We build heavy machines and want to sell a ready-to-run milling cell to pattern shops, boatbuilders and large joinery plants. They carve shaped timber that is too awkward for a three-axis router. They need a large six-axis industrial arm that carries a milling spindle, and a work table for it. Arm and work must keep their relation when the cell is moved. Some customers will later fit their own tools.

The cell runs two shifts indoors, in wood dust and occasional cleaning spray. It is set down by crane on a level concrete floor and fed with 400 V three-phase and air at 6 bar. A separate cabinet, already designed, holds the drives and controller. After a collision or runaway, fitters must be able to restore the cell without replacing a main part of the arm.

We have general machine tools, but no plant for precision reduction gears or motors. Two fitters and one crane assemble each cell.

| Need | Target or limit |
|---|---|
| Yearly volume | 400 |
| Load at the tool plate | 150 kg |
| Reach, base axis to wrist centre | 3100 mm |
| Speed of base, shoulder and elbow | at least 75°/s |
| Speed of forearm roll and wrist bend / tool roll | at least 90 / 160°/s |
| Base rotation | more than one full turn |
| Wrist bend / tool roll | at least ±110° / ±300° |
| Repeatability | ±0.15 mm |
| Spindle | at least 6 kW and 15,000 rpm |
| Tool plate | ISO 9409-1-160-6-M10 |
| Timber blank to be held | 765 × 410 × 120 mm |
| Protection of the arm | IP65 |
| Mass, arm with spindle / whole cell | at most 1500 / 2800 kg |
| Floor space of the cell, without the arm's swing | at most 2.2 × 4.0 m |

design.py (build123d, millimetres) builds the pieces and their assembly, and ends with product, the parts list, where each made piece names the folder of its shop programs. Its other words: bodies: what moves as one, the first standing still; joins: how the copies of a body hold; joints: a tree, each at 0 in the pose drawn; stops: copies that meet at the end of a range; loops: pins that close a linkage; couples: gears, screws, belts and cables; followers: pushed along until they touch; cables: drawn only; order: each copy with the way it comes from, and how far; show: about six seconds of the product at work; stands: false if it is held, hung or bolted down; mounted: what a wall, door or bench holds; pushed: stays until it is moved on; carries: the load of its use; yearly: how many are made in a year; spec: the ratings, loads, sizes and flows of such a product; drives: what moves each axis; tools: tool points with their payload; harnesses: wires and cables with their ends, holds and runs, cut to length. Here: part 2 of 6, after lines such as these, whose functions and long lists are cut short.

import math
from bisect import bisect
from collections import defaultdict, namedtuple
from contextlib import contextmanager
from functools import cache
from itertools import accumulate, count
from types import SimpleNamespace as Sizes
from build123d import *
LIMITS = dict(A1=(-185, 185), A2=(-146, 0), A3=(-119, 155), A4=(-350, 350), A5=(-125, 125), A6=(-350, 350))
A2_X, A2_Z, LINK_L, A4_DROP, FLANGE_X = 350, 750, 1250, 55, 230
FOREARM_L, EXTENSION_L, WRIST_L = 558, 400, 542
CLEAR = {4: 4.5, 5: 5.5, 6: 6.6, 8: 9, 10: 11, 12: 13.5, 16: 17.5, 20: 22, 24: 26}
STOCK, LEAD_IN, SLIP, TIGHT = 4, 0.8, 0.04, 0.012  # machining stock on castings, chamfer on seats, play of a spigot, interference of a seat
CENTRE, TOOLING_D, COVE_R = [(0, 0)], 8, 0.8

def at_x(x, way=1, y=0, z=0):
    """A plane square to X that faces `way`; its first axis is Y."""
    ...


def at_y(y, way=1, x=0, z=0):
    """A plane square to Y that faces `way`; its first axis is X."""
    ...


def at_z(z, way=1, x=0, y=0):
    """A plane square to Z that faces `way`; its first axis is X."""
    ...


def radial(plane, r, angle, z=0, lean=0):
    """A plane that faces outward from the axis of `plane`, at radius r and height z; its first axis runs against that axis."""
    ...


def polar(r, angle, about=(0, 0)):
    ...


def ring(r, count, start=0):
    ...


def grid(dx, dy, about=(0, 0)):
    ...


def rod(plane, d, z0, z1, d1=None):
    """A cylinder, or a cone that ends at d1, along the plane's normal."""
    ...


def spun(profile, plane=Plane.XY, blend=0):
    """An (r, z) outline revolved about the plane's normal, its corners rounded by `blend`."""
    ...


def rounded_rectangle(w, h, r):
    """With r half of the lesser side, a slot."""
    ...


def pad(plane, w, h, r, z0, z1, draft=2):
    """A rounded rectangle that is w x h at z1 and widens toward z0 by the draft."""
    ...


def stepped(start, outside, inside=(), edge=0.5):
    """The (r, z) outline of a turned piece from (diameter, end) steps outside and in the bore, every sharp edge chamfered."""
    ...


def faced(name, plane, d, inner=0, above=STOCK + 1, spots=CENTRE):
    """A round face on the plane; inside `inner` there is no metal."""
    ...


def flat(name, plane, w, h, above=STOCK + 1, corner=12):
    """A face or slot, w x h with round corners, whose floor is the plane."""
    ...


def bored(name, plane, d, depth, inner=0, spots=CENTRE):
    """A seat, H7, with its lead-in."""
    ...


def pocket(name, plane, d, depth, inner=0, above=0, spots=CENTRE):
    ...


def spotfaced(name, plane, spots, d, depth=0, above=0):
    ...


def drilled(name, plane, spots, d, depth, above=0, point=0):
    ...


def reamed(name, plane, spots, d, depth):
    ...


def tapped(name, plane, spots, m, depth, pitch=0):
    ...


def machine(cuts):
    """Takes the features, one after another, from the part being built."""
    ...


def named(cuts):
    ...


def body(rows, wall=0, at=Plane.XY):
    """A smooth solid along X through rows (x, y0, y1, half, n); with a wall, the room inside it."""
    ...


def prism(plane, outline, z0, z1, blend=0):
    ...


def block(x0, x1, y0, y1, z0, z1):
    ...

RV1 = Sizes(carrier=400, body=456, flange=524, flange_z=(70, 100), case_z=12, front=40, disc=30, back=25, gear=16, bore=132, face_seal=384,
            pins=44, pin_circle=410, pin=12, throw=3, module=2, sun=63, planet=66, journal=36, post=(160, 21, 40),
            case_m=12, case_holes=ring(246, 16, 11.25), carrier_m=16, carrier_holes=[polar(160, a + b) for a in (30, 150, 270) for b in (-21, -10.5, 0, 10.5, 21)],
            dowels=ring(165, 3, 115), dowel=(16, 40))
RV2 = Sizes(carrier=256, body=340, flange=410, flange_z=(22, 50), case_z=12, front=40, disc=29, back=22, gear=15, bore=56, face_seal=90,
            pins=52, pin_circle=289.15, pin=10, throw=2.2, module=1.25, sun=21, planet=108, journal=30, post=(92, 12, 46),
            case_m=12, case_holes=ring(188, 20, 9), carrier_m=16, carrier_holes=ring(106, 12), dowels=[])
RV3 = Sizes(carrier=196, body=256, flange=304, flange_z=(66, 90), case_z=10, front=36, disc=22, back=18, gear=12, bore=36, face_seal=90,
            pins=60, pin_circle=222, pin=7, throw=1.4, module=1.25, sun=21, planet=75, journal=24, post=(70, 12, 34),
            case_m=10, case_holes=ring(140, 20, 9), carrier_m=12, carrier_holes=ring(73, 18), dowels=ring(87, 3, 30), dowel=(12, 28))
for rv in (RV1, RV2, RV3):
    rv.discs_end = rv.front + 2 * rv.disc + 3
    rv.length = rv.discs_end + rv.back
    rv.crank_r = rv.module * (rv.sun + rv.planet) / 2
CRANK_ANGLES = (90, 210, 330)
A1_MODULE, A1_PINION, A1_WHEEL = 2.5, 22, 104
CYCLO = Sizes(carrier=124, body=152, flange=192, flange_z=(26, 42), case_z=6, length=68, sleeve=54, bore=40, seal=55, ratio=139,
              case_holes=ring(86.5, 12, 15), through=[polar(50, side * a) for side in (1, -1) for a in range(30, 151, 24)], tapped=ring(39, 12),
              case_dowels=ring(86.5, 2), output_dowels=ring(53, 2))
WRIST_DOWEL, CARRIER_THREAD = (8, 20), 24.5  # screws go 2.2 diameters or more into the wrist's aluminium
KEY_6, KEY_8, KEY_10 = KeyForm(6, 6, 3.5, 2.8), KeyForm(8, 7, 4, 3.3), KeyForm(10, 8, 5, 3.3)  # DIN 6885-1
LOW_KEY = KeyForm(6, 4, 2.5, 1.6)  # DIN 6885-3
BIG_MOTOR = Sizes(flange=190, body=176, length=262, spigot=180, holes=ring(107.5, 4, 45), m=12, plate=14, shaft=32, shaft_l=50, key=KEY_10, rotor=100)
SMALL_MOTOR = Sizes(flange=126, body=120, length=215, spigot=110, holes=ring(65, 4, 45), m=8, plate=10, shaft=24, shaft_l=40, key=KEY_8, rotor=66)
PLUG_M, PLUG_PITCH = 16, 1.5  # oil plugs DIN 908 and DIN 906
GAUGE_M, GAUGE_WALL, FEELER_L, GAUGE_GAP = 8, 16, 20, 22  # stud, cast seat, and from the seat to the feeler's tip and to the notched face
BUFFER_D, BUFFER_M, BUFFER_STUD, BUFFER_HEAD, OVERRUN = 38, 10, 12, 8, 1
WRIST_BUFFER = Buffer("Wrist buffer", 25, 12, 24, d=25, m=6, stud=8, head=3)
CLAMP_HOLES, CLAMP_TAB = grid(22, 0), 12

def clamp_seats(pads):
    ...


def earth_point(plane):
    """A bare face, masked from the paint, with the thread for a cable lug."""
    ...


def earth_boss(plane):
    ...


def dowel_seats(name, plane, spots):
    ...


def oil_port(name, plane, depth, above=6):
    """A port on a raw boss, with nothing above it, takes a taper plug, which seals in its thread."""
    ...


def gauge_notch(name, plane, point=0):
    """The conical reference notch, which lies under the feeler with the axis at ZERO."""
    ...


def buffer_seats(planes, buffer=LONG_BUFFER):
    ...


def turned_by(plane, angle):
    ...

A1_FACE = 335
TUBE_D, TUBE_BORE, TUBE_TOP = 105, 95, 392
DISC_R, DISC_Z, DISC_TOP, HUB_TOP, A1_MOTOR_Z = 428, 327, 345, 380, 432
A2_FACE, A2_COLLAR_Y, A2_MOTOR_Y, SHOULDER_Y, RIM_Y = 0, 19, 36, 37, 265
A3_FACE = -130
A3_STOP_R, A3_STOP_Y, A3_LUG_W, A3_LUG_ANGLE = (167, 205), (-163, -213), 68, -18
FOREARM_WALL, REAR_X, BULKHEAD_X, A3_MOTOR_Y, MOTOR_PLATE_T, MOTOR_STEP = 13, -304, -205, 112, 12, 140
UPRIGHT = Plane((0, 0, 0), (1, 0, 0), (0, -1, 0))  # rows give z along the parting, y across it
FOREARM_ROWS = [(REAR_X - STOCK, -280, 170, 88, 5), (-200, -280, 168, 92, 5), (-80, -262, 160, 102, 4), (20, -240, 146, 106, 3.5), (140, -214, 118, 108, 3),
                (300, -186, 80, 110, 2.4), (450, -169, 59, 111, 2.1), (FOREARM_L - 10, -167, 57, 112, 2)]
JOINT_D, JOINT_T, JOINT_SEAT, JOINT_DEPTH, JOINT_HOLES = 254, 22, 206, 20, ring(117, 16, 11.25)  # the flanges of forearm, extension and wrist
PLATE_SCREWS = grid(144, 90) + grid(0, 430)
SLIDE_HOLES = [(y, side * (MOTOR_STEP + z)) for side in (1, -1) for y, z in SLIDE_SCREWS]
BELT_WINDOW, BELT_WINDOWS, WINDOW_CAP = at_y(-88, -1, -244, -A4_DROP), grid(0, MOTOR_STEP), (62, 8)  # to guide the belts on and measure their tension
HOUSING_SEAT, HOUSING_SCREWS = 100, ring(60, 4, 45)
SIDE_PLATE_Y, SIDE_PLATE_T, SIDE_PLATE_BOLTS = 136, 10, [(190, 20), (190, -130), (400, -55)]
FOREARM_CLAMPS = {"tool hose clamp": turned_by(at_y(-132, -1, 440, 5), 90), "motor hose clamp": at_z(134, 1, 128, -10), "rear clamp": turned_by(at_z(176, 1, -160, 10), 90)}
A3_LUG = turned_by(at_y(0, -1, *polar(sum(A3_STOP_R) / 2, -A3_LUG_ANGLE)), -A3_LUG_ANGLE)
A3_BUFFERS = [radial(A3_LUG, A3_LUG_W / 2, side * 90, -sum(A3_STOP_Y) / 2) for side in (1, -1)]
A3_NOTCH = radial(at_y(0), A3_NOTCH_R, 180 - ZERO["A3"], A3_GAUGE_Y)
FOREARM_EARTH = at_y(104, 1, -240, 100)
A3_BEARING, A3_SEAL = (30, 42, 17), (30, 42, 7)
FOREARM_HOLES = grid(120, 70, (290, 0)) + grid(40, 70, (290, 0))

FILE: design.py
FOREARM_CUTS = named([
    *(drilled(f"tooling holes {k}", at_y(way * 115, way, z=-A4_DROP), FOREARM_HOLES, TOOLING_D, 36) for k, way in enumerate((-1, 1))),
    faced("A3 boss", at_y(A3_FACE - 6, -1), 270),
    bored("carrier seat", at_y(A3_FACE - 6, -1), RV3.carrier, 6),
    bored("bearing and seal seat", at_y(A3_FACE, -1), A3_BEARING[1], 26),
    pocket("pinion way", at_y(A3_FACE + 26, -1), 34, 10),
    reamed("dowels", at_y(A3_FACE, -1), RV3.dowels, RV3.dowel[0], RV3.dowel[1] / 2 + 2),
    spotfaced("window faces", BELT_WINDOW, BELT_WINDOWS, WINDOW_CAP[0] + 8, above=4),
    bored("belt windows", BELT_WINDOW, WINDOW_CAP[0], 16, spots=BELT_WINDOWS),
    drilled("carrier screws", at_y(A3_FACE, -1), RV3.carrier_holes, CLEAR[12], 36),
    faced("motor face", at_y(A3_MOTOR_Y), 276, 160),
    bored("motor seat", at_y(A3_MOTOR_Y), BIG_MOTOR.spigot, 36, 168),
    tapped("motor screws", at_y(A3_MOTOR_Y), BIG_MOTOR.holes, 12, 24),
    spotfaced("carrier screw seats", at_y(A3_FACE + 28), RV3.carrier_holes, 24.5, above=6),
    spotfaced("side plate pads", at_y(SIDE_PLATE_Y), [(x, -z) for x, z in SIDE_PLATE_BOLTS], 50, above=5),
    tapped("side plate screws", at_y(SIDE_PLATE_Y), [(x, -z) for x, z in SIDE_PLATE_BOLTS], 12, 24),
    flat("rear face", at_x(REAR_X, -1, z=-A4_DROP), 200, 480),
    tapped("motor plate screws", at_x(REAR_X, -1, z=-A4_DROP), PLATE_SCREWS + SLIDE_HOLES, 8, 20),
    faced("bulkhead face", at_x(BULKHEAD_X, -1, z=-A4_DROP), 140, 85),
    bored("housing seat", at_x(BULKHEAD_X, -1, z=-A4_DROP), HOUSING_SEAT, 16, 90),
    tapped("housing screws", at_x(BULKHEAD_X, -1, z=-A4_DROP), HOUSING_SCREWS, 8, 21),
    faced("front face", at_x(FOREARM_L, 1, z=-A4_DROP), JOINT_D + 16, 170),
    bored("front seat", at_x(FOREARM_L, 1, z=-A4_DROP), JOINT_SEAT, JOINT_DEPTH, 176),
    tapped("extension screws", at_x(FOREARM_L, 1, z=-A4_DROP), JOINT_HOLES, 10, 22),
    *clamp_seats(FOREARM_CLAMPS), *earth_point(FOREARM_EARTH),
    *buffer_seats(A3_BUFFERS), gauge_notch("A3 notch", A3_NOTCH)])


@cache
def forearm_skin():
    with BuildPart() as skin:
        add(body(FOREARM_ROWS, at=UPRIGHT))
        add(spun([(0, -62), (108, -62), (JOINT_D / 2, -32), (JOINT_D / 2, STOCK), (0, STOCK)], at_x(FOREARM_L, 1, z=-A4_DROP)))
        add(rod(at_y(0, -1), 276, 20, 6 + STOCK - A3_FACE, 250))
        add(rod(at_y(0), 274, 20, A3_MOTOR_Y + STOCK, 256))
        lug = pad(A3_LUG, 50, A3_LUG_W, 4, 20, -A3_STOP_Y[1], 3)
        add(lug.cut(*(pad(buffer, 54, 80, 1, 0, 10, 0) for buffer in A3_BUFFERS)))  # stop lug
        add(pad(Plane(A3_LUG.location * Pos(-40, 0)), 60, 60, 4, 20, -A3_FACE, 3))  # its web to the boss
        add(pad(Plane(A3_NOTCH.location * Pos(-28, 0)), 80, 26, 6, -15, 0, 0))  # the ear with the reference notch
        add([rod(at_y(0, 1, x, z), 52, 50, SIDE_PLATE_Y + STOCK, 40) for x, z in SIDE_PLATE_BOLTS])
        add([rod(plane, 56, -60, 0, 46) for plane in FOREARM_CLAMPS.values()])
        add(earth_boss(FOREARM_EARTH))
    return skin.part


@cache
def forearm_room():
    axis = at_x(0, 1, z=-A4_DROP)
    with BuildPart() as room:
        add(body(FOREARM_ROWS, FOREARM_WALL, UPRIGHT))
        walls = [(-400, REAR_X + 26), (BULKHEAD_X - STOCK, BULKHEAD_X + 18), (FOREARM_L - 40, 600)]
        add([block(x0, x1, -200, 200, -400, 300) for x0, x1 in walls], mode=Mode.SUBTRACT)
        add([rod(at_y(A3_FACE + 32, -1), 250, 0, 50), rod(at_y(A3_MOTOR_Y - 34), 250, 0, 50)], mode=Mode.SUBTRACT)
        add([rod(at_y(0), 174, A3_FACE + 32, A3_MOTOR_Y + 6), rod(axis, HOUSING_SEAT - 8, BULKHEAD_X - 10, BULKHEAD_X + 30), rod(axis, 180, FOREARM_L - 50, FOREARM_L + 6)])
        add([pad(axis, 112, 392, 50, REAR_X + 30, REAR_X - 6, 0), rod(axis, 146, REAR_X - 6, REAR_X + 30)])
    return room.part


def make_forearm():
    with BuildPart() as forearm:
        add(forearm_skin())
        add(forearm_room(), mode=Mode.SUBTRACT)
        machine(FOREARM_CUTS.values())
    return forearm.part


def plate_outline():
    _, low, high, half, _ = FOREARM_ROWS[0]
    return at_x(REAR_X - MOTOR_PLATE_T, -1, z=-A4_DROP) * rounded_rectangle(2 * half - 2, high - low - 2, 62)


MOTOR_X = REAR_X - MOTOR_PLATE_T
WRIST_MOTOR_Z = {"A4": MOTOR_STEP, "A5": -MOTOR_STEP, "A6": 0}
PLATE_FACE = at_x(MOTOR_X, -1, z=-A4_DROP)
MOTOR_PLATE_CUTS = named([
    bored("middle motor seat", PLATE_FACE, SMALL_MOTOR.spigot, MOTOR_PLATE_T + 0.3),
    pocket("belt motor holes", PLATE_FACE, SMALL_MOTOR.spigot, MOTOR_PLATE_T + 0.3, spots=grid(0, 2 * MOTOR_STEP)),
    tapped("middle motor screws", PLATE_FACE, SMALL_MOTOR.holes, 8, MOTOR_PLATE_T + 3),
    spotfaced("screw heads", PLATE_FACE, PLATE_SCREWS, 15, 3),
    drilled("screws", PLATE_FACE, PLATE_SCREWS + SLIDE_HOLES, CLEAR[8], MOTOR_PLATE_T + 0.3)])


def make_motor_plate():
    with BuildPart() as plate:
        extrude(Face(plate_outline()), amount=MOTOR_PLATE_T, dir=(1, 0, 0))
        machine(MOTOR_PLATE_CUTS.values())
    return plate.part


# ---------------------------------------------------------------- arm extension and wrist root (turned castings, along z)
def turned(profile, cuts=(), cove=None):
    """cove: the (r, z) of a loaded neck's corner, which is rounded."""
    with BuildPart() as piece:
        with BuildSketch(Plane.XZ):
            with BuildLine():
                Polyline(*dict.fromkeys(profile), close=True)
            make_face()
        revolve(axis=Axis.Z)
        if cove:
            fillet([e for e in edges().filter_by(GeomType.CIRCLE) if math.dist((e.radius, e.arc_center.Z), cove) < 0.01], COVE_R)
        machine(cuts)
    return piece.part


JOINT_R, SPIGOT_R, NECK_R, BELLY_R, THROAT_R = JOINT_D / 2, (JOINT_SEAT - SLIP) / 2, 107, 112, 95
REAR_FLANGE = [(THROAT_R, -6), (SPIGOT_R - 1, -6), (SPIGOT_R, -5), (SPIGOT_R, 0), (JOINT_R - 1, 0), (JOINT_R, 1), (JOINT_R, JOINT_T - 1), (JOINT_R - 1, JOINT_T), (NECK_R, JOINT_T)]
FLANGE_SCREWS = drilled("flange screws", at_z(0, -1), JOINT_HOLES, CLEAR[10], JOINT_T + 1)
EXTENSION = REAR_FLANGE + [(NECK_R, 110), (BELLY_R, 170), (BELLY_R, EXTENSION_L - 60), (JOINT_R, EXTENSION_L - 32), (JOINT_R, EXTENSION_L - 1), (JOINT_R - 1, EXTENSION_L),
                           (JOINT_SEAT / 2 + 1, EXTENSION_L), (JOINT_SEAT / 2, EXTENSION_L - 1), (JOINT_SEAT / 2, EXTENSION_L - 8), (THROAT_R, EXTENSION_L - 8)]
EXTENSION_CUTS = named([FLANGE_SCREWS, tapped("wrist screws", at_z(EXTENSION_L), JOINT_HOLES, 10, 22)])

FORK_REAR, A4_FACE, POST_Z, A4_GAUGE_X = -350, -346, 127, -372
ROOT_L = WRIST_L + A4_FACE - CYCLO.flange_z[1]
ROOT_WALL, ROOT_SEAT_R = ROOT_L - 46, (78 - TIGHT) / 2
WRIST_ROOT = REAR_FLANGE + [(NECK_R, ROOT_L - 1), (NECK_R - 1, ROOT_L), (CYCLO.body / 2 + 1, ROOT_L), (CYCLO.body / 2, ROOT_L - 1), (CYCLO.body / 2, ROOT_L - 28),
                            (39.5, ROOT_L - 28), (ROOT_SEAT_R, ROOT_L - 28.5), (ROOT_SEAT_R, ROOT_L - 40), (36, ROOT_L - 40), (36, ROOT_WALL + 2), (75, ROOT_WALL + 2), (77, ROOT_WALL), (THROAT_R, ROOT_WALL)]
POST_FLAT, ROOT_PORT = at_y(NECK_R - 3, 1, z=POST_Z), at_x(2 - NECK_R, -1, z=85)
ROOT_DIMPLES = [radial(Plane.XY, NECK_R, side * (90 + 15 * k), 55) for side in (1, -1) for k in range(-3, 4)]
WRIST_ROOT_CUTS = named([FLANGE_SCREWS, drilled("case screws", at_z(ROOT_L), CYCLO.case_holes, CLEAR[8], ROOT_L - ROOT_WALL + 1), dowel_seats("case", at_z(ROOT_L), CYCLO.case_dowels),
                         flat("post seat", POST_FLAT, 80, 32, 4), tapped("post screws", POST_FLAT, CLAMP_HOLES, 8, 16),
                         *(drilled(f"dimple {k}", plane, CENTRE, 14, 1, point=118) for k, plane in enumerate(ROOT_DIMPLES)),
                         spotfaced("plug recess", ROOT_PORT, CENTRE, 34, above=3), tapped("taper plug", ROOT_PORT, CENTRE, PLUG_M, 15, PLUG_PITCH)])  # the splines are seen and greased through it
COLLAR_X = A4_FACE - CYCLO.flange_z[0]
WRIST_COLLAR = stepped(ROOT_L - WRIST_L + 0.5, [(2 * NECK_R, FORK_REAR - 2)], [(CYCLO.flange + 1, COLLAR_X), (CYCLO.body, FORK_REAR - 2)], 1)
WRIST_COLLAR_CUTS = named([tapped("case screws", at_z(COLLAR_X, -1), CYCLO.case_holes, 8, 23), gauge_notch("A4 notch", at_y(NECK_R, 1, z=A4_GAUGE_X))])


def make_arm_extension():
    return turned(EXTENSION, EXTENSION_CUTS.values())


def make_wrist_root():
    return turned(WRIST_ROOT, WRIST_ROOT_CUTS.values())


def make_wrist_collar():
    return turned(WRIST_COLLAR, WRIST_COLLAR_CUTS.values())


# ---------------------------------------------------------------- wrist fork, its covers, swing housing, flange
APEX_X, GAP_X, CHEEK_IN, CHEEK_R, CHEEK_END_R, WAIST_R, SWING_HALF = -270, -190, 56, 112, 74, 200, 52
WAIST_ANGLE = math.degrees(math.acos((APEX_X ** 2 + (CHEEK_R + WAIST_R) ** 2 - (CHEEK_END_R + WAIST_R) ** 2) / (2 * APEX_X * (CHEEK_R + WAIST_R))))
WAIST = polar(CHEEK_R + WAIST_R, WAIST_ANGLE)
A5_SIDE, A6_SIDE, A5_FACE = -106, 88, -48
CARTRIDGE_D, CARTRIDGE_L, CARTRIDGE_T, CARTRIDGE_SCREWS = 80, 46, 10, ring(47.5, 4)
COVER_T, COVER_H, COVER_DOME, COVER_WALL = 8, 42, 62, 4.5
COVER_SCREWS = [(x, side * z) for side in (1, -1) for x, z in (*(polar(CHEEK_R - 7, a) for a in (23, 69, 115)), polar(WAIST_R + 7, -84, WAIST), *(polar(CHEEK_END_R - 7, a, (APEX_X, 0)) for a in (75, 145)))]
IDLER, IDLER_D, IDLER_THROW = (155, 14), 60, 4  # a belt's tension roller, from the mitre gears' axis; its eccentric sets the path from 767 to 773 mm
FORK_PORT, PORT_CAP = at_z(-107, -1, APEX_X - 30), (52, 2.5)
# The wrist's zeroing cartridges stand in holders that reach over the next link: a flat one on A4 and A6, an angle on A5. Each is set and sealed at calibration.
HOLDER_SIZE, HOLDER_GAUGE, HOLDER_SCREWS = (20, 10, 86), 11, [(54, 0), (67, 0)]  # the screws' places from the cartridge
ANGLE_SIZE, ANGLE_T, ANGLE_X, ANGLE_SCREWS, A5_GAUGE_X = (50, 30, 30), 6, 114, grid(0, 16, (22, 0)), 151
A4_HOLDER = at_z(NECK_R + GAUGE_GAP - HOLDER_SIZE[1], 1, A4_GAUGE_X)
A6_FACE = FLANGE_X - 26
NOSE_X, NOSE_R, A6_BEARING_X = A6_FACE - CYCLO.flange_z[1], 98, 62
A5_HOLDER = at_x(ANGLE_X, 1, -NOSE_R - GAUGE_GAP)
NOSE = [(0, 112), (46, 112), (82, 128), (NOSE_R, 140), (NOSE_R, NOSE_X + STOCK), (0, NOSE_X + STOCK)]
# The swing housing's nose meets a buffer face to face at each end of A5, and the cheeks are hollowed for it beyond the buffer's stroke
A5_STOP_X, A5_SEAT_D, A5_FREE = 148, 30, 132
A5_BUFFERS = [Plane(Rot(0, limit + side * OVERRUN, 0) * at_z(-side * (NOSE_R + WRIST_BUFFER.length), side, A5_STOP_X).location) for limit, side in zip(LIMITS["A5"], (-1, 1))]


def holder_pad(plane):
    return pad(Plane(plane.location * Pos(sum(x for x, _ in HOLDER_SCREWS) / 2, 0)), 25, 20, 4, -22, 0, 3)


def cheek(y, inset=0):
    """The outline of a cheek: arcs about the A5 axis and about the bevel gears, and a waist that the nose swings into."""
    a = math.degrees(math.atan2(WAIST[1], WAIST[0] - APEX_X))
    front = Edge.make_three_point_arc(*(polar(CHEEK_R - inset, b) for b in (-WAIST_ANGLE, 0, WAIST_ANGLE)))
    rear = Edge.make_three_point_arc(*(polar(CHEEK_END_R - inset, b, (APEX_X, 0)) for b in (a, 180, -a)))
    upper, lower = (Edge.make_three_point_arc(p @ 1, (WAIST[0], side * (WAIST[1] - WAIST_R - inset)), q @ 0) for p, q, side in ((front, rear, 1), (rear, front, -1)))
    return at_y(y, -1) * Wire([front, upper, rear, lower])


def cheek_cuts(name, y, way):
    return [flat(name + " face", at_y(y, way, -120), 480, 240, 26),
            bored(name + " cartridge seat", at_y(y, way, APEX_X), CARTRIDGE_D, CARTRIDGE_L + 12, 70),
            tapped(name + " cartridge screws", at_y(y, way, APEX_X), CARTRIDGE_SCREWS, 6, 14),
            tapped(name + " tensioner", at_y(y, way, APEX_X - IDLER_THROW), [IDLER], 8, 17),
            tapped(name + " cover screws", at_y(y, way), COVER_SCREWS, 5, 11)]


FORK_CUTS = named([
    *cheek_cuts("A5", A5_SIDE, -1),
    pocket("reducer room", at_y(A5_SIDE, -1), CYCLO.flange + 3, A5_FACE - CYCLO.flange_z[0] - A5_SIDE, 140),
    bored("reducer seat", at_y(A5_FACE - CYCLO.flange_z[0], -1), CYCLO.body, 20, 140),
    tapped("case screws", at_y(A5_FACE - CYCLO.flange_z[0], -1), CYCLO.case_holes, 8, 21), dowel_seats("case", at_y(A5_FACE - CYCLO.flange_z[0], -1), CYCLO.case_dowels),
    *cheek_cuts("A6", A6_SIDE, 1),
    bored("trunnion seat", at_y(A6_SIDE), CARTRIDGE_D, A6_SIDE - CHEEK_IN + 2, 70),
    tapped("trunnion screws", at_y(A6_SIDE), CARTRIDGE_SCREWS, 6, 14),
    faced("rear face", at_x(FORK_REAR, -1), 240),
    bored("carrier seat", at_x(FORK_REAR, -1), CYCLO.carrier, A4_FACE - FORK_REAR),
    bored("bearing seat", at_x(A4_FACE, -1), 62 - TIGHT, 16),
    pocket("face seal", at_x(A4_FACE, -1), 67, 1.6, 56),
    pocket("shaft way", at_x(A4_FACE + 16, -1), 54, 14),
    tapped("carrier screws", at_x(A4_FACE, -1), CYCLO.through, 10, CARRIER_THREAD), dowel_seats("carrier", at_x(A4_FACE, -1), CYCLO.output_dowels),
    *buffer_seats(A5_BUFFERS, WRIST_BUFFER),
    flat("A5 holder face", at_y(A5_SIDE + 20, -1, ANGLE_X + 15), 30, 64, 25),
    tapped("A4 holder", A4_HOLDER, HOLDER_SCREWS, 5, 12), tapped("A5 holder", A5_HOLDER, ANGLE_SCREWS, 5, 12),
    *oil_port("taper plug", FORK_PORT, 40, 0)])


@cache
def fork_skin():
    with BuildPart() as skin:
        add(body([(FORK_REAR - STOCK, -107, 107, 107, 2), (-310, -105, 105, 107, 2.1), (-255, -93, 93, 107, 2.4), (-210, -70, 70, 105, 3), (-170, -48, 48, 100, 3.5)], at=UPRIGHT))
        add(Solid.make_loft([cheek(A5_SIDE - STOCK), cheek(0, -2.2), cheek(A6_SIDE + STOCK)], True))
        add(block(-400, 200, A6_SIDE + STOCK, 200, -200, 200), mode=Mode.SUBTRACT)
        add([rod(FORK_PORT, PORT_CAP[0] + 16, -14, 0, PORT_CAP[0] + 1), holder_pad(A4_HOLDER), pad(at_y(0, -1, ANGLE_X - 4), 12, 32, 2, CHEEK_IN - 4, -A5_SIDE + 2, 1.5)])
    return skin.part


@cache
def fork_room():
    """The gap between the cheeks, and the bevel gears' room in the neck."""
    with BuildPart() as room:
        add([Rot(0, side * A5_FREE, 0) * spun(NOSE, at_x(0)) & block(GAP_X, 0, -CHEEK_IN - 16, CHEEK_IN + 16, -CHEEK_R, CHEEK_R) for side in (1, -1)])
        add(pad(at_z(0, 1, GAP_X + 200), 400, 2 * CHEEK_IN, 22, -150, 150, 0))
        add([rod(seat, A5_SEAT_D + 6, -22, 0, A5_SEAT_D) for seat in A5_BUFFERS], mode=Mode.SUBTRACT)  # the buffers' seats
        add([rod(seat, A5_SEAT_D + 14, 0, WRIST_BUFFER.length, A5_SEAT_D + 30) for seat in A5_BUFFERS])
        add(block(CHEEK_R - 1, CHEEK_R + 20, -CHEEK_IN - 18, 0, -24, 24))  # the nose swings past the pad of the gauge's angle
        add([rod(at_y(0, -1), CYCLO.body - 8, 0, 114), rod(at_y(0), CARTRIDGE_D - 8, 0, 96), rod(at_y(0, 1, APEX_X), CARTRIDGE_D - 8, -114, 96)])
        add(prism(at_y(0, 1, APEX_X), [(-50, -78), (10, -66), (66, -44), (66, 44), (10, 66), (-50, 78)], -64, 46, 24))
        add([rod(Plane(at_x(A4_FACE).location * Pos(*spot)), 20, 20, CARRIER_THREAD + 8.5) for spot in CYCLO.through], mode=Mode.SUBTRACT)  # bosses keep the threads blind
    return room.part


def make_wrist_fork():
    with BuildPart() as fork:
        add(fork_skin())
        add(fork_room(), mode=Mode.SUBTRACT)
        machine(FORK_CUTS.values())
    return fork.part


COVER_CUTS = named([flat("rear joint face", at_y(0, -1, -250), 220, 180), flat("front joint face", at_y(0, -1, -15), 280, 240), flat("gate", at_y(COVER_T + 1, -1, CHEEK_R + 12.5), 30, 80, 14),
                    drilled("screws", at_y(0, -1), COVER_SCREWS, CLEAR[5], COVER_T + 0.5, 3)])


def cover_bulge(wall=0, start=1):
    with BuildPart() as bulge:
        add(Solid.make_loft([cheek(start, 13 + wall - 0.03 * (1 - start)), cheek(COVER_H - wall, 14.2 + wall)], True))
        fillet(bulge.edges().group_by(Axis.Y)[-1], 12 - wall)
        with BuildSketch(Plane.XY):  # the dome over the A5 axis
            with BuildLine():
                Polyline((0, COVER_DOME - wall), (0, COVER_H - wall - 2), (84 - wall, COVER_H - wall - 2))
                TangentArc((0, COVER_DOME - wall), (84 - wall, COVER_H - wall - 2), tangent=(1, 0))
            make_face()
        revolve(axis=Axis.Y)
    return bulge.part


@cache
def cast_cover():
    with BuildPart() as cover:
        add(Solid.make_loft([cheek(-3), cheek(COVER_T, 0.4)], True))
        add(cover_bulge())
        add(cover_bulge(COVER_WALL, -5), mode=Mode.SUBTRACT)
    return cover.part


def make_wrist_cover():
    with BuildPart() as cover:
        add(cast_cover())
        machine(COVER_CUTS.values())
    return cover.part


FLANGE_D, A6_GAUGE_X, TRUNNION_D, TRUNNION_SEAT, TRUNNION_DEPTH = 200, 207, 75, 95, 18
SWING_PORT, A6_HOLDER = at_z(-86, -1, 10), turned_by(at_y(FLANGE_D / 2 + GAUGE_GAP - HOLDER_SIZE[1], 1, A6_GAUGE_X), 180)
SWING_CUTS = named([
    faced("A5 side", at_y(-SWING_HALF, -1), 164),
    bored("carrier seat", at_y(-SWING_HALF, -1), CYCLO.carrier, SWING_HALF + A5_FACE),
    tapped("carrier screws", at_y(A5_FACE, -1), CYCLO.through, 10, CARRIER_THREAD), dowel_seats("carrier", at_y(A5_FACE, -1), CYCLO.output_dowels),
    faced("A6 side", at_y(SWING_HALF), 164, 80),
    bored("trunnion bearing seat", at_y(SWING_HALF), TRUNNION_SEAT - TIGHT, TRUNNION_DEPTH, 78),
    pocket("bearing relief", at_y(SWING_HALF - TRUNNION_DEPTH), TRUNNION_SEAT - 5, 2, 70),
    faced("nose", at_x(NOSE_X), 2 * NOSE_R + 10, 130),
    bored("reducer seat", at_x(NOSE_X), CYCLO.body, 28, 62),
    bored("bearing seat", at_x(NOSE_X - 28), 75 - TIGHT, NOSE_X - 28 - A6_BEARING_X, 50),
    tapped("case screws", at_x(NOSE_X), CYCLO.case_holes, 8, 21), dowel_seats("case", at_x(NOSE_X), CYCLO.case_dowels),
    gauge_notch("A5 notch", at_y(-NOSE_R, -1, A5_GAUGE_X)), tapped("A6 holder", A6_HOLDER, HOLDER_SCREWS, 5, 12), *oil_port("taper plug", SWING_PORT, 30, 0)])


@cache
def swing_skin():
    half = SWING_HALF + STOCK
    with BuildPart() as skin:
        add(spun([(0, -half), (76, -half), (82, -30), (83, 0), (82, 30), (76, half), (0, half)], at_y(0)))
        add(body([(-10, -79, 79, SWING_HALF - 2, 4), (60, -86, 86, SWING_HALF - 2, 3.5), (146, -94, 94, SWING_HALF - 2, 2.6)], at=UPRIGHT))
        add(spun(NOSE, at_x(0)))
        add([rod(SWING_PORT, 32, -16, 0, 28), holder_pad(A6_HOLDER)])
    return skin.part


@cache
def swing_room():
    with BuildPart() as room:
        add(spun([(0, -28), (64, -28), (64, 25), (42, 28), (42, 80), (0, 80)], at_y(0)))
        add(spun([(0, 20), (33, 20), (33, NOSE_X - 24), (72, NOSE_X - 24), (72, NOSE_X + 8), (0, NOSE_X + 8)], at_x(0)))
        add([rod(Plane(at_y(A5_FACE, -1).location * Pos(*spot)), 20, -CARRIER_THREAD - 8.5, -10) for spot in CYCLO.through], mode=Mode.SUBTRACT)
        add(rod(at_x(0), 52, 0, A6_BEARING_X))  # the mitre gear passes between the bosses
    return room.part


def make_swing_housing():
    with BuildPart() as swing:
        add(swing_skin())
        add(swing_room(), mode=Mode.SUBTRACT)
        machine(SWING_CUTS.values())
    return swing.part


# Tool flange ISO 9409-1-160-6-M10: 160 circle, 100 H7 centring bore, 10 H7 pin hole.
FLANGE_T, FLANGE_BORE, FLANGE_HOLES, FLANGE_PIN = 30, 100, ring(80, 6, 30), [polar(80, 0)]
TOOL_FLANGE = stepped(0, [(FLANGE_D, FLANGE_T)], [(CYCLO.carrier, 4), (0, FLANGE_T - 8), (FLANGE_BORE, FLANGE_T)], 1)
TOOL_FLANGE_CUTS = named([tapped("tool screws", at_z(FLANGE_T), FLANGE_HOLES, 10, 18), reamed("pin", at_z(FLANGE_T), FLANGE_PIN, 10, 12),
                          spotfaced("screw heads", at_z(FLANGE_T - 8), CYCLO.tapped, 17.5, 10.5), drilled("screws", at_z(FLANGE_T - 8), CYCLO.tapped, CLEAR[10], 18.3),
                          gauge_notch("A6 notch", at_x(FLANGE_D / 2, 1, z=A6_GAUGE_X - FLANGE_X + FLANGE_T))])


def make_tool_flange():
    return turned(TOOL_FLANGE, TOOL_FLANGE_CUTS.values())


# ---------------------------------------------------------------- gears and main drives
BACKLASH, SQUEEZE = 0.12, 0.4  # play of the teeth; how far rubber is pressed
CORD, CORD_GROOVE = 3.5, 4.8  # the larger O-rings: squeezed 14% on a spigot, 20% on a face


def tooth_angle(module, teeth, radius, backlash):
    """Half the angle that an involute tooth of 20 degrees takes up at that radius."""
    r = module * teeth / 2
    base = r * math.cos(math.radians(20))
    involute = lambda q: math.tan(a := math.acos(base / q)) - a
    return math.degrees((math.pi * module / 2 - backlash) / (2 * r) + involute(r) - involute(max(radius, base)))


def gear_outline(module, teeth, backlash=BACKLASH):
    """One of the teeth lies on +X."""
    r = module * teeth / 2
    base, tip, root = r * math.cos(math.radians(20)), r + module, r - 1.25 * module
    half = lambda q: tooth_angle(module, teeth, q, backlash)
    low, edges = max(base, root), []
    for k in range(teeth):
        a = 360 * k / teeth
        for side in (-1, 1):
            edges.append(Edge.make_three_point_arc(*(polar(q, a + side * half(q)) for q in (low, (low + tip) / 2, tip))))
            if low > root:
                edges.append(Edge.make_line(polar(root, a + side * half(low)), polar(low, a + side * half(low))))
        edges += [Edge.make_line(polar(tip, a - half(tip)), polar(tip, a + half(tip))), Edge.make_line(polar(root, a + half(low)), polar(root, a + 360 / teeth - half(low)))]
    return Face(Wire(edges))


def tooth_gaps(module, teeth, z0, z1, backlash=BACKLASH):
    """What the hob takes away."""
    return Solid.extrude((Pos(0, 0, z0) * (Face(Wire.make_circle(module * teeth)) - gear_outline(module, teeth, backlash))).face(), (0, 0, z1 - z0))


SPLINE_PLAY, RUN_OUT = 0.03, 9  # between the flanks; length of the neck that the hob runs into


def spline(module, teeth):
    """Involute splines, centred on their flanks."""
    return Sizes(module=module, teeth=teeth, tip=round(module * (teeth + 2), 1), neck=round(module * (teeth - 2.5) - 0.2, 1), bore=round(module * (teeth - 1)))


def splined_bore(s):
    """The corners of the broached way in a hub."""
    radii = (s.bore / 2 - 0.1, s.module * (s.teeth + 0.7) / 2, s.tip / 2 + s.module / 4)
    return [polar(r, 360 * k / s.teeth + side * tooth_angle(s.module, s.teeth, r, 0)) for k in range(s.teeth) for side in (-1, 1) for r in radii[::-side]]


def led_in(profile, corner, across, along):
    """The (r, z) outline with a longer chamfer at one corner: so far across the end face, and so far along the axis."""
    r, z = corner
    return [p if math.dist(p, corner) > 0.6 else (r, z + along) if p[0] == r else (r + across, z) for p in profile]


def meshing(teeth, mate_teeth, toward):
    """How far a gear is turned to mesh with an unturned one that lies in the direction `toward`."""
    return toward - (0.5 - (toward + 180) * mate_teeth / 360) % 1 * 360 / teeth


def keyway(d, form, z0, z1):
    """The broached way in a hub, on +X."""
    return block(0, d / 2 + form.way, -form.w / 2, form.w / 2, z0, z1)


SET_M, SET_L = 6, 6


def set_screw_hole(bore, outer, z):
    """A quarter turn from the key, which carries the torque; the screw keeps the hub from walking."""
    return tapped("set screw", radial(Plane.XY, outer / 2, 90, z), CENTRE, SET_M, (outer - bore) / 2 + 2)


# Input pinions: z runs from the motor's face. Each is a light press fit on the motor's keyed shaft and stops on its end
PINION_START, PINION_SET_Z, PINION_KEYWAY, PINION_BORE = 8, 15, 48, 55


def pinion(module, teeth, start, width, steps, journal=0):
    end, tip = start + width, module * (teeth + 2)
    profile = stepped(PINION_START, [*steps, (math.floor(module * (teeth - 2.5)) - 1, start), (tip, end)], [(BIG_MOTOR.shaft, BIG_MOTOR.shaft_l), (BIG_MOTOR.shaft - 6, PINION_BORE), (0, end)])
    track, track_end = steps[journal]
    profile = led_in(profile, (track / 2, track_end), -1.5, -6)  # a shallow cone leads the journal through the seal's lip and into the needles
    return Sizes(module=module, teeth=teeth, start=start, end=end, ground=[track], cuts=[set_screw_hole(BIG_MOTOR.shaft, steps[0][0], PINION_SET_Z)],
                 profile=led_in(profile, (tip / 2, end), -2 * module, -1))  # the teeth's ends are chamfered to find their gaps


PINIONS = {"A1": pinion(A1_MODULE, A1_PINION, A1_MOTOR_Z - A1_FACE - 29, 26, [(62, 40)]),
           "A2": pinion(RV2.module, RV2.sun, A2_MOTOR_Y - A2_FACE + RV2.length + 1, RV2.gear + 2, [(48, 64), (32, 142)]),
           "A3": pinion(RV3.module, RV3.sun, A3_MOTOR_Y - A3_FACE + RV3.length + 1, RV3.gear + 2, [(48, 64), (36, 205), (A3_BEARING[0], 251), (RV3.module * (RV3.sun + 2), 326)], 2)}


def make_pinion(axis):
    p = PINIONS[axis]
    with BuildPart() as piece:
        add(turned(p.profile, p.cuts))
        add(tooth_gaps(p.module, p.teeth, p.start, p.end), mode=Mode.SUBTRACT)
        add(keyway(BIG_MOTOR.shaft, BIG_MOTOR.key, PINION_START, PINION_KEYWAY), mode=Mode.SUBTRACT)
    return piece.part


def sleeve(bore, outer, z0, z1, edge=0):
    return spun(stepped(z0, [(outer, z1)], [(bore, z1)], edge))


def raceway(bore, outer, width, play):
    r, ball = (bore + outer) / 4 + play, min((outer - bore) / 10, width / 4)
    return [(r, width), (r, width / 2 + ball), (r - ball, width / 2), (r, width / 2 - ball), (r, 0)]


def make_inner_ring(bore, outer, width):
    return turned([(bore / 2 + 0.3, 0), (bore / 2, 0.3), (bore / 2, width - 0.3), (bore / 2 + 0.3, width), *raceway(bore, outer, width, -0.03)])


def make_outer_ring(bore, outer, width):
    return turned([(outer / 2 - 0.3, 0), (outer / 2, 0.3), (outer / 2, width - 0.3), (outer / 2 - 0.3, width), *raceway(bore, outer, width, 0.03)])


def make_seal(bore, outer, width):
    """A radial lip seal, DIN 3760; the oil lies toward +z."""
    r, big, t = bore / 2, outer / 2, min(1.5, (outer - bore) / 8)
    return turned([(r + t * 2 / 3, 0), (big, 0), (big, width), (big - t, width), (big - t, t), (r + t * 5 / 3, t), (r + t * 5 / 3, width - t * 2 / 3), (r - SQUEEZE * t / 1.5, width - t * 4 / 3)])


MAIN_BEARING_W, MAIN_SEAL_W, CRANK_BEARING_W, NEEDLE_D, CENTRE_BEARING = 17, 8, 8, 4, (128, 156, 13)


def main_bearing(rv):
    return rv.carrier, rv.body - 22, MAIN_BEARING_W


def posts(rv, grow=0):
    r, spread, width = rv.post
    with BuildSketch() as outline:
        for a in CRANK_ANGLES:
            SlotArc(Edge.make_three_point_arc(*(polar(r, a + 60 + b) for b in (-spread, 0, spread))), width + 2 * grow)
    return outline.sketch


def eccentric_d(rv):
    return rv.journal + 14


def make_roller_ring(journal, outer, width):
    """A caged ring of needles or rollers that run straight on a hardened journal."""
    return turned(stepped(0, [(outer + TIGHT, width)], [(journal + 0.06, width)], 0.3))


def make_needle_bearing(rv):
    return make_roller_ring(eccentric_d(rv), eccentric_d(rv) + 2 * NEEDLE_D, rv.disc)


def make_crank_bearing(rv):
    return make_roller_ring(rv.journal, eccentric_d(rv), CRANK_BEARING_W)


def make_reducer_case(rv):
    """The pin ring with its flange."""
    seat = main_bearing(rv)[1]
    with BuildPart() as case:
        add(spun(stepped(rv.case_z, [(rv.body - SLIP, rv.flange_z[0]), (rv.flange, rv.flange_z[1]), (rv.body - SLIP, rv.length)], [(seat, rv.front), (rv.pin_circle, rv.discs_end), (seat, rv.length)], 0)))
        with Locations(Plane.XY.offset(rv.front + 0.5)), PolarLocations(rv.pin_circle / 2, rv.pins):
            Cylinder(rv.pin / 2, 2 * rv.disc + 2, align=(Align.CENTER, Align.CENTER, Align.MIN))
        add(sleeve(rv.body - 6, rv.body, rv.flange_z[1] + 3, rv.flange_z[1] + 3 + CORD_GROOVE), mode=Mode.SUBTRACT)
        with Locations(*rv.case_holes):
            Hole((rv.case_m if rv is RV1 else CLEAR[rv.case_m]) / 2)
    return case.part


def make_reducer_carrier(rv):
    """Two plates joined by three posts; the crankshafts run between them."""
    with BuildPart() as carrier:
        add([sleeve(rv.bore, rv.carrier - SLIP, 0, rv.front, 0.5), sleeve(rv.bore, rv.carrier - SLIP, rv.discs_end, rv.length)])
        extrude(Pos(0, 0, rv.front - 1) * posts(rv), amount=rv.discs_end - rv.front + 2, dir=(0, 0, 1))
        add([rod(at_z(0, 1, *polar(rv.crank_r, a)), eccentric_d(rv), rv.front - CRANK_BEARING_W, rv.length) for a in CRANK_ANGLES], mode=Mode.SUBTRACT)
        if rv is RV1:
            add([rod(face, CENTRE_BEARING[1], 0, CENTRE_BEARING[2]) for face in (Plane.XY, at_z(rv.length, -1))], mode=Mode.SUBTRACT)
        add(sleeve(rv.face_seal, rv.face_seal + 2 * CORD_GROOVE, 0, 0.8 * CORD), mode=Mode.SUBTRACT)
        d, deep = (CLEAR[rv.carrier_m], rv.length) if rv is RV1 else (rv.carrier_m, 26)
        add([rod(at_z(0, 1, *spot), d, 0, deep) for spot in rv.carrier_holes], mode=Mode.SUBTRACT)
        if rv.dowels:
            add([rod(at_z(0, 1, *spot), rv.dowel[0], 0, rv.dowel[1] / 2) for spot in rv.dowels], mode=Mode.SUBTRACT)
    return carrier.part

def make_crankshaft(rv):
    """Two eccentrics and the planet gear."""
    with BuildPart() as crank:
        add(rod(Plane.XY, rv.journal, rv.front - CRANK_BEARING_W + 0.2, rv.length + 3))
        add([rod(at_z(rv.front + 0.2, 1, rv.throw), eccentric_d(rv), 0, rv.disc + 1.1), rod(at_z(rv.discs_end - 0.2, -1, -rv.throw), eccentric_d(rv), 0, rv.disc + 1.1)])
        extrude(Pos(0, 0, rv.length + 2) * gear_outline(rv.module, rv.planet), amount=rv.gear, dir=(0, 0, 1))
    return crank.part


def make_cycloid_disc(rv):
    """One lobe fewer than there are pins."""
    r, n, e, lobes = rv.pin_circle / 2, rv.pins, rv.throw, rv.pins - 1

    def flank(t):
        normal = Vector(r * math.cos(t) - e * n * math.cos(n * t), r * math.sin(t) - e * n * math.sin(n * t)).normalized()
        return Vector(r * math.cos(t) - e * math.cos(n * t), r * math.sin(t) - e * math.sin(n * t)) - normal * (rv.pin / 2 + 0.2)
    arcs = [Edge.make_three_point_arc(*(flank(2 * math.pi * (k + s) / lobes) for s in three)) for k in range(lobes) for three in ((-0.1, 0, 0.1), (0.1, 0.28, 0.5), (0.5, 0.72, 0.9))]
    with BuildPart() as disc:
        with BuildSketch():
            add(Face(Wire(arcs)))
            add(posts(rv, e + 1), mode=Mode.SUBTRACT)
            Circle(rv.bore / 2 + e + 1, mode=Mode.SUBTRACT)
            with PolarLocations(rv.crank_r, 3, CRANK_ANGLES[0]):
                Circle(eccentric_d(rv) / 2 + NEEDLE_D, mode=Mode.SUBTRACT)
        extrude(amount=rv.disc, dir=(0, 0, 1))
    return disc.part


def make_centre_gear():
    """The hollow input of the A1 reducer: a large wheel for the motor's pinion and the sun for the planets."""
    with BuildPart() as gear:
        extrude(Pos(0, 0, -28) * gear_outline(A1_MODULE, A1_WHEEL), amount=24, dir=(0, 0, 1))
        add(spun(stepped(-4, [(140, -0.2), (CENTRE_BEARING[0], RV1.length + 0.2), (134, RV1.length + 1.2), (118, RV1.length + 2)], edge=0)))
        extrude(Pos(0, 0, RV1.length + 2) * Rot(0, 0, meshing(RV1.sun, RV1.planet, CRANK_ANGLES[0])) * gear_outline(RV1.module, RV1.sun), amount=RV1.gear, dir=(0, 0, 1))
        Hole(TUBE_D / 2 + 1)
    return gear.part


def make_wrist_reducer_case():
    c = CYCLO
    with BuildPart() as case:
        add(spun(stepped(c.case_z, [(c.body - SLIP, c.flange_z[0]), (c.flange, c.flange_z[1]), (c.body - SLIP, c.length)], [(c.carrier + 0.06, 20), (c.carrier + 12, 50), (c.carrier + 0.06, c.length)], 0)))
        with Locations(*c.case_holes):
            Hole(CLEAR[8] / 2)
        with Locations(*c.case_dowels):
            Hole(WRIST_DOWEL[0] / 2)
    return case.part


CYCLO_HEADS = 58


def make_wrist_reducer_output():
    c = CYCLO
    with BuildPart() as output:
        add(spun(stepped(0, [(c.carrier - SLIP, 20.05), (c.carrier + 11, 49.95), (c.carrier - SLIP, c.length - 2)], [(c.seal, 7.5), (c.sleeve + 0.06, 28), (c.sleeve + 6, 42), (c.sleeve + 0.06, c.length - 2)], 0)))
        for spots, d, z0, z1 in ((c.through, CLEAR[10], 0, c.length), (c.through, 17, CYCLO_HEADS, c.length), (c.tapped, 10, 0, 20), (c.output_dowels, WRIST_DOWEL[0], 0, WRIST_DOWEL[1] / 2)):
            add([rod(at_z(0, 1, *spot), d, z0, z1) for spot in spots], mode=Mode.SUBTRACT)
    return output.part


def make_wrist_reducer_input():
    c = CYCLO
    with BuildPart() as eccentric:
        add(spun(stepped(8, [(c.sleeve, 28.1), (c.sleeve + 5, 41.9), (c.sleeve, c.length - 2)], [(c.bore, c.length - 2)], 0)))
        add(keyway(c.bore, LOW_KEY, 0, c.length), mode=Mode.SUBTRACT)
    return eccentric.part


# ---------------------------------------------------------------- servo motors: the shaft points to +z, the sockets to +y
SOCKET_H = 26


def motor_layout(m):
    """Where stator, brake and resolver lie in the case, and the power and resolver sockets on it."""
    return Sizes(stator=(95 - m.length, -28), brake=(45 - m.length, 80 - m.length), resolver=(14 - m.length, 34 - m.length),
                 room=m.body - 22, sockets=(-85, -122) if m is BIG_MOTOR else (-128, -165))


def make_motor_case(m):
    inner, notch = motor_layout(m), m.holes[0][0] - m.m
    with BuildPart() as case:
        with BuildSketch():
            RectangleRounded(m.flange, m.flange, 14)
            with Locations(*m.holes):
                Circle(CLEAR[m.m] / 2, mode=Mode.SUBTRACT)
        extrude(amount=-m.plate)
        with BuildSketch(Plane.XY.offset(-m.plate)):
            Rectangle(m.body, m.body)
            with Locations(*grid(2 * notch + 60, 2 * notch + 60)):
                RectangleRounded(60, 60, 8, mode=Mode.SUBTRACT)
            with PolarLocations(m.body / 2, 4), Locations(*grid(0, 1.1 * notch), *grid(0, 1.6 * notch)):  # cooling grooves
                Rectangle(6, 4, mode=Mode.SUBTRACT)
        extrude(amount=m.plate + 28 - m.length)
        add(pad(at_z(28 - m.length, -1), m.body - 28, m.body - 28, m.body / 4, 0, 28, -4))  # the resolver's cap
        add(rod(Plane.XY, m.spigot - SLIP, 0, 4))
        add([rod(at_y(m.body / 2, 1, z=z), 26, -1, SOCKET_H) for z in inner.sockets] + [pad(at_y(m.body / 2, 1, z=z), 31, 31, 4, -1, 5, 0) for z in inner.sockets])
        add([at_y(m.body / 2, 1, z=z) * sleeve(17, 21, SOCKET_H - 14, SOCKET_H) for z in inner.sockets], mode=Mode.SUBTRACT)
        add(spun(stepped(8 - m.length, [(60, 40 - m.length), (inner.room, inner.brake[1] + 2), (m.shaft + 0.06, inner.stator[0] - 2), (inner.room, inner.stator[1] + 2), (m.shaft + 0.06, 4)], edge=0)), mode=Mode.SUBTRACT)
    return case.part


def make_motor_rotor(m):
    z0, z1 = motor_layout(m).stator
    with BuildPart() as rotor:
        add(spun(stepped(12 - m.length, [(m.shaft, z0 - 1.9), (m.shaft + 10, z0), (m.rotor, z1), (m.shaft + 10, z1 + 1.9), (m.shaft + TIGHT, m.shaft_l)])))
        add(block(0, m.shaft / 2 + m.key.h - m.key.seat, 0.02 - m.key.w / 2, m.key.w / 2 - 0.02, 12, m.shaft_l - 4))
    return rotor.part


def make_motor_ring(m, part):
    """The wound stator, the spring-applied brake or the resolver."""
    inner = motor_layout(m)
    z0, z1 = getattr(inner, part)
    return turned(stepped(z0, [(60 if part == "resolver" else inner.room, z1)], [(m.rotor + 2 if part == "stator" else m.shaft + 1, z1)], 1))


# ---------------------------------------------------------------- wrist drive: three shafts, one inside the other. Sizes
# z of these pieces is x along the forearm, from the elbow at the rear ends and from the wrist centre at the front ends.
WRIST_X = FOREARM_L + EXTENSION_L + WRIST_L
# Each tube slides on greased splines at both ends. The stubs differ in length, so that the wrist's three enter one after another.
TUBES = {"A4": Sizes(seat=60, spline=spline(0.8, 66), stub=25, rear=-185, front=-432, steady="6812"),
         "A5": Sizes(seat=40, spline=spline(0.8, 41), stub=29, rear=-150, front=-470, steady="6708"),
         "A6": Sizes(seat=20, spline=spline(0.8, 18), stub=33, rear=-269, front=-508, steady="6704")}
BEARINGS = {"6803": (17, 26, 5), "6704": (20, 27, 4), "6004": (20, 42, 12), "6005": (25, 47, 12), "6206": (30, 62, 16), "6807": (35, 47, 7),
            "6708": (40, 50, 6), "6907": (35, 55, 10), "6009": (45, 75, 16), "6812": (60, 78, 10), "6815": (TRUNNION_D, TRUNNION_SEAT, 10)}
CLEARANCES = {"6803": "/C4", "6807": "/C4", "6907": "/C4", "6812": "/C3"}  # both their rings are tight, which takes up to 0.02 of the radial play
# Two nested steady bearings rest in a plate at the forearm's mouth, and a third sits farther back, inside the A5 tube. They centre the tubes, and lift the thinnest one's whirling speed to 1.7 times its 4263 rpm.
STEADY_PLATE_X = (FOREARM_L - JOINT_DEPTH, FOREARM_L - 6.1)
STEADY_X = {"A4": STEADY_PLATE_X[0], "A5": STEADY_PLATE_X[0], "A6": 380}
KEYS = {"Key 6x18": (KEY_6, 18), "Key 6x20": (LOW_KEY, 20), "Key 6x32": (LOW_KEY, 32)}  # for pulleys, mitre gears and reducers
Key = namedtuple("Key", "d piece z")


def key_seat(key):
    form, length = KEYS[key.piece]
    return flat(f"keyway at {key.z:g}", radial(Plane.XY, key.d / 2 - form.seat, 0, key.z), length, form.w, form.seat + 0.3, form.w / 2)


def shaft(start, outside, inside=(), keys=(), cuts=(), splines=(), ground=(), cove=None):
    """A step that carries a key is a light press fit, k6. splines: (spline, from, to), each with a lead-in at the shaft's end; ground."""
    outside = [(d + TIGHT * any(key.d == d for key in keys), end) for d, end in outside]
    profile = stepped(start, outside, inside)
    for s, z0, z1 in splines:
        profile = led_in(profile, (s.tip / 2, z0 if z0 == start else z1), -1, 1 if z0 == start else -1)
    return Sizes(profile=profile, keys=keys, cuts=[*map(key_seat, keys), *cuts], splines=splines, ground=ground, cove=cove)


def front_stub(axis, outside, inside=(), keys=(), splines=(), ground=()):
    t = TUBES[axis]
    start, end = t.front - t.stub, t.front - RUN_OUT
    return shaft(start, [(t.spline.tip, end), (t.spline.neck, t.front), *outside], inside, keys, splines=[(t.spline, start, end), *splines], ground=ground)


def rear_hub(axis, start, outside, inside, keys=()):
    t = TUBES[axis]
    first, end = t.rear + RUN_OUT, t.rear + t.stub
    return shaft(start, [*outside, (t.spline.neck, first), (t.spline.tip, end)], [*inside[:-1], (inside[-1], end)], keys, splines=[(t.spline, first, end)])


def mitre_shaft(apex, outside, keys, ground):
    """It begins with the spline and circlip groove of a small mitre gear, whose hub covers the neck and bears on the next step. The peak torque bends the neck with 50 MPa."""
    g, s, start, shoulder = SMALL_MITRE, SMALL_MITRE.spline, apex + MITRE_NOSE, apex + SMALL_MITRE.back
    return shaft(start, [(s.tip, apex + MITRE_TOE - g.clip.width), (g.clip.groove, apex + MITRE_TOE), (s.tip, shoulder - RUN_OUT), (s.neck, shoulder), *outside],
                 keys=keys, splines=[(s, start, shoulder - RUN_OUT)], ground=ground, cove=(s.neck / 2, shoulder))


def cartridge(start=0, nose=()):
    """From its inner end: lip seal, 6005 and 6004; an O-ring seals it in the cheek."""
    d = CARTRIDGE_D - TIGHT
    return shaft(start, [*nose, (d, CARTRIDGE_RING - 1.4), (CARTRIDGE_D - 3, CARTRIDGE_RING + 1.4), (d, CARTRIDGE_L), (110, PULLEY_Z)], [(47, 20), (42, 22), (36, PULLEY_Z - 12), (42, PULLEY_Z)],
                 cuts=[spotfaced("screw heads", at_z(PULLEY_Z), CARTRIDGE_SCREWS, 11, 6), drilled("screws", at_z(PULLEY_Z), CARTRIDGE_SCREWS, CLEAR[6], CARTRIDGE_T + 1)], ground=[d for d, _ in nose])


# Mitre gears: module, teeth, bore, key or spline with circlip, and the hub's diameter and its end from the apex. The inner one lies inside a large one.
MITRE_FACE, MITRE_NOSE, MITRE_TOE = 10, 13, 16.9
Clip = namedtuple("Clip", "piece groove width")  # DIN 471
LARGE_MITRE = Sizes(module=2.5, teeth=30, bore=30, key=LOW_KEY, hub=44, back=57.5)
SMALL_MITRE, INNER_MITRE = (Sizes(module=2.5, teeth=18, bore=s.bore, key=None, spline=s, clip=clip, hub=28, back=back)
                            for s, clip, back in ((spline(0.8, 23), Clip("Mitre circlip", 19, 1.3), 41), (spline(0.6, 22), Clip("Small circlip", 13.4, 1.1), 28.8)))
MITRES = {"Large mitre gear": LARGE_MITRE, "Small mitre gear": SMALL_MITRE, "Inner mitre gear": INNER_MITRE}
MITRE_RING, PINION_END = 2.5, APEX_X - 32  # tooth thrust holds each mitre gear on its ring, shoulder or thrust bearing
NOSE_BEARING, NOSE_SEAL, NOSE_DEPTH, CARTRIDGE_RING = (15, 21, 16), (15, 21, 3), 26, 39
BELT_PITCH, BELT_W, BELT_T, PULLEY_W, REAR_TEETH, WRIST_TEETH = 5, 20, 1.75, 25, 56, 42
CLIP_D, CLIP_W, A5_CLIP_Z, A6_CLIP_Z = 37.5, 1.85, -4, A6_FACE - CYCLO.length + 2  # groove of a circlip DIN 471 40; the reducer inputs' faces
A5_BELT_X, A4_BELT_X, HOUSING_X = -300, -262, (-230, -190)
HUB_BEARINGS = {"6807": HOUSING_X[1] - 7, "6907": A4_BELT_X}  # of the A5 hub in the A4 hub; the belt's 404 N put 595 N on the rear one: 27000 h at full speed
PULLEY_Z = CARTRIDGE_L + CARTRIDGE_T
PULLEY_KEY = Key(20, "Key 6x18", PULLEY_Z + 13)
CROSS_STEPS = [(30 - SLIP, 8), (25 + TIGHT, 20), (23, PULLEY_Z - 12), (20, PULLEY_Z + PULLEY_W)]  # under the seal, the inner bearing, between, and under the outer bearing and the pulley
# The hollow shafts' walls are too thin for the usual key of their diameter, so all hubs are ordered with a way 6 wide; at the drives' 18 N m no flank bears more than 60 MPa.
SHAFT_PIECES = {
    "A4 rear hub": rear_hub("A4", A4_BELT_X, [(68, A4_BELT_X + PULLEY_W), (72, -233), (66, HOUSING_X[0]), (60 + TIGHT, TUBES["A4"].rear)],
                            [(55 - TIGHT, A4_BELT_X + 10), (50, HUB_BEARINGS["6807"]), (47 - TIGHT, HOUSING_X[1]), 44], [Key(68, "Key 6x18", A4_BELT_X + 12)]),
    "A5 rear hub": rear_hub("A5", A5_BELT_X, [(52, A5_BELT_X + PULLEY_W), (58, -265), (40, A4_BELT_X), (35 + TIGHT, A4_BELT_X + 11), (33, HUB_BEARINGS["6807"] - 1), (35 + TIGHT, HOUSING_X[1] + 1),
                                              (33, TUBES["A5"].rear - 5), (TUBES["A5"].spline.tip, TUBES["A5"].rear)], [(39, -268), 23], [Key(52, "Key 6x18", A5_BELT_X + 12)]),
    "A6 coupling": rear_hub("A6", MOTOR_X + 6, [(37, TUBES["A6"].rear)], [(SMALL_MOTOR.shaft, -275), 0]),
    "A4 input shaft": front_stub("A4", [(60 + TIGHT, -418), (64, -415), (48, -412), (CYCLO.bore, -362)], [(47 - TIGHT, -450), (44, -448), (32, -362)], [Key(CYCLO.bore, "Key 6x32", -386)]),
    "A5 pinion shaft": front_stub("A5", [(38, -457), (35 + TIGHT, -450), (28, A4_FACE - 10), (30, PINION_END)], [(26 - TIGHT, -494), (24, -492), (17, PINION_END - NOSE_DEPTH), (NOSE_BEARING[1] - TIGHT, PINION_END)],
                                  [Key(30, "Key 6x20", APEX_X - 47)], ground=[30 + TIGHT]),
    "A6 pinion shaft": front_stub("A6", [(20, -499), (17 + TIGHT, -493), (NOSE_BEARING[0], APEX_X - INNER_MITRE.back - RUN_OUT), (INNER_MITRE.spline.neck, APEX_X - INNER_MITRE.back),
                                         (INNER_MITRE.spline.tip, APEX_X - MITRE_TOE), (INNER_MITRE.clip.groove, APEX_X - MITRE_TOE + INNER_MITRE.clip.width), (INNER_MITRE.spline.tip, APEX_X - MITRE_NOSE)],
                                  splines=[(INNER_MITRE.spline, APEX_X - INNER_MITRE.back, APEX_X - MITRE_NOSE)], ground=[NOSE_BEARING[0], 17 + TIGHT]),
    # Cross shafts: z runs outward from the cartridge's inner end.
    "A5 cross shaft": shaft(-28, [(30, -MITRE_RING), (36, -1), *CROSS_STEPS], keys=[Key(30, "Key 6x20", -14), PULLEY_KEY], ground=[CROSS_STEPS[0][0]]),
    "A6 cross shaft": mitre_shaft(CARTRIDGE_L - A6_SIDE, CROSS_STEPS, [PULLEY_KEY], [CROSS_STEPS[0][0]]),
    "A5 input shaft": shaft(A5_CLIP_Z - 6, [(CYCLO.bore, A5_CLIP_Z - CLIP_W), (CLIP_D, A5_CLIP_Z), (CYCLO.bore, PULLEY_Z - 2), (46, PULLEY_Z), (20, PULLEY_Z + PULLEY_W)], keys=[Key(CYCLO.bore, "Key 6x32", 28), PULLEY_KEY]),
    "A6 input shaft": mitre_shaft(0, [(26, A6_BEARING_X - 6), (52, A6_BEARING_X), (45 + TIGHT, A6_BEARING_X + 28), (38, A6_CLIP_Z - 6), (CYCLO.bore, A6_CLIP_Z - CLIP_W), (CLIP_D, A6_CLIP_Z), (CYCLO.bore, A6_FACE - 14)],
                                  [Key(CYCLO.bore, "Key 6x32", A6_FACE - 40)], [45 + TIGHT]),
    "Bearing cartridge": cartridge(),
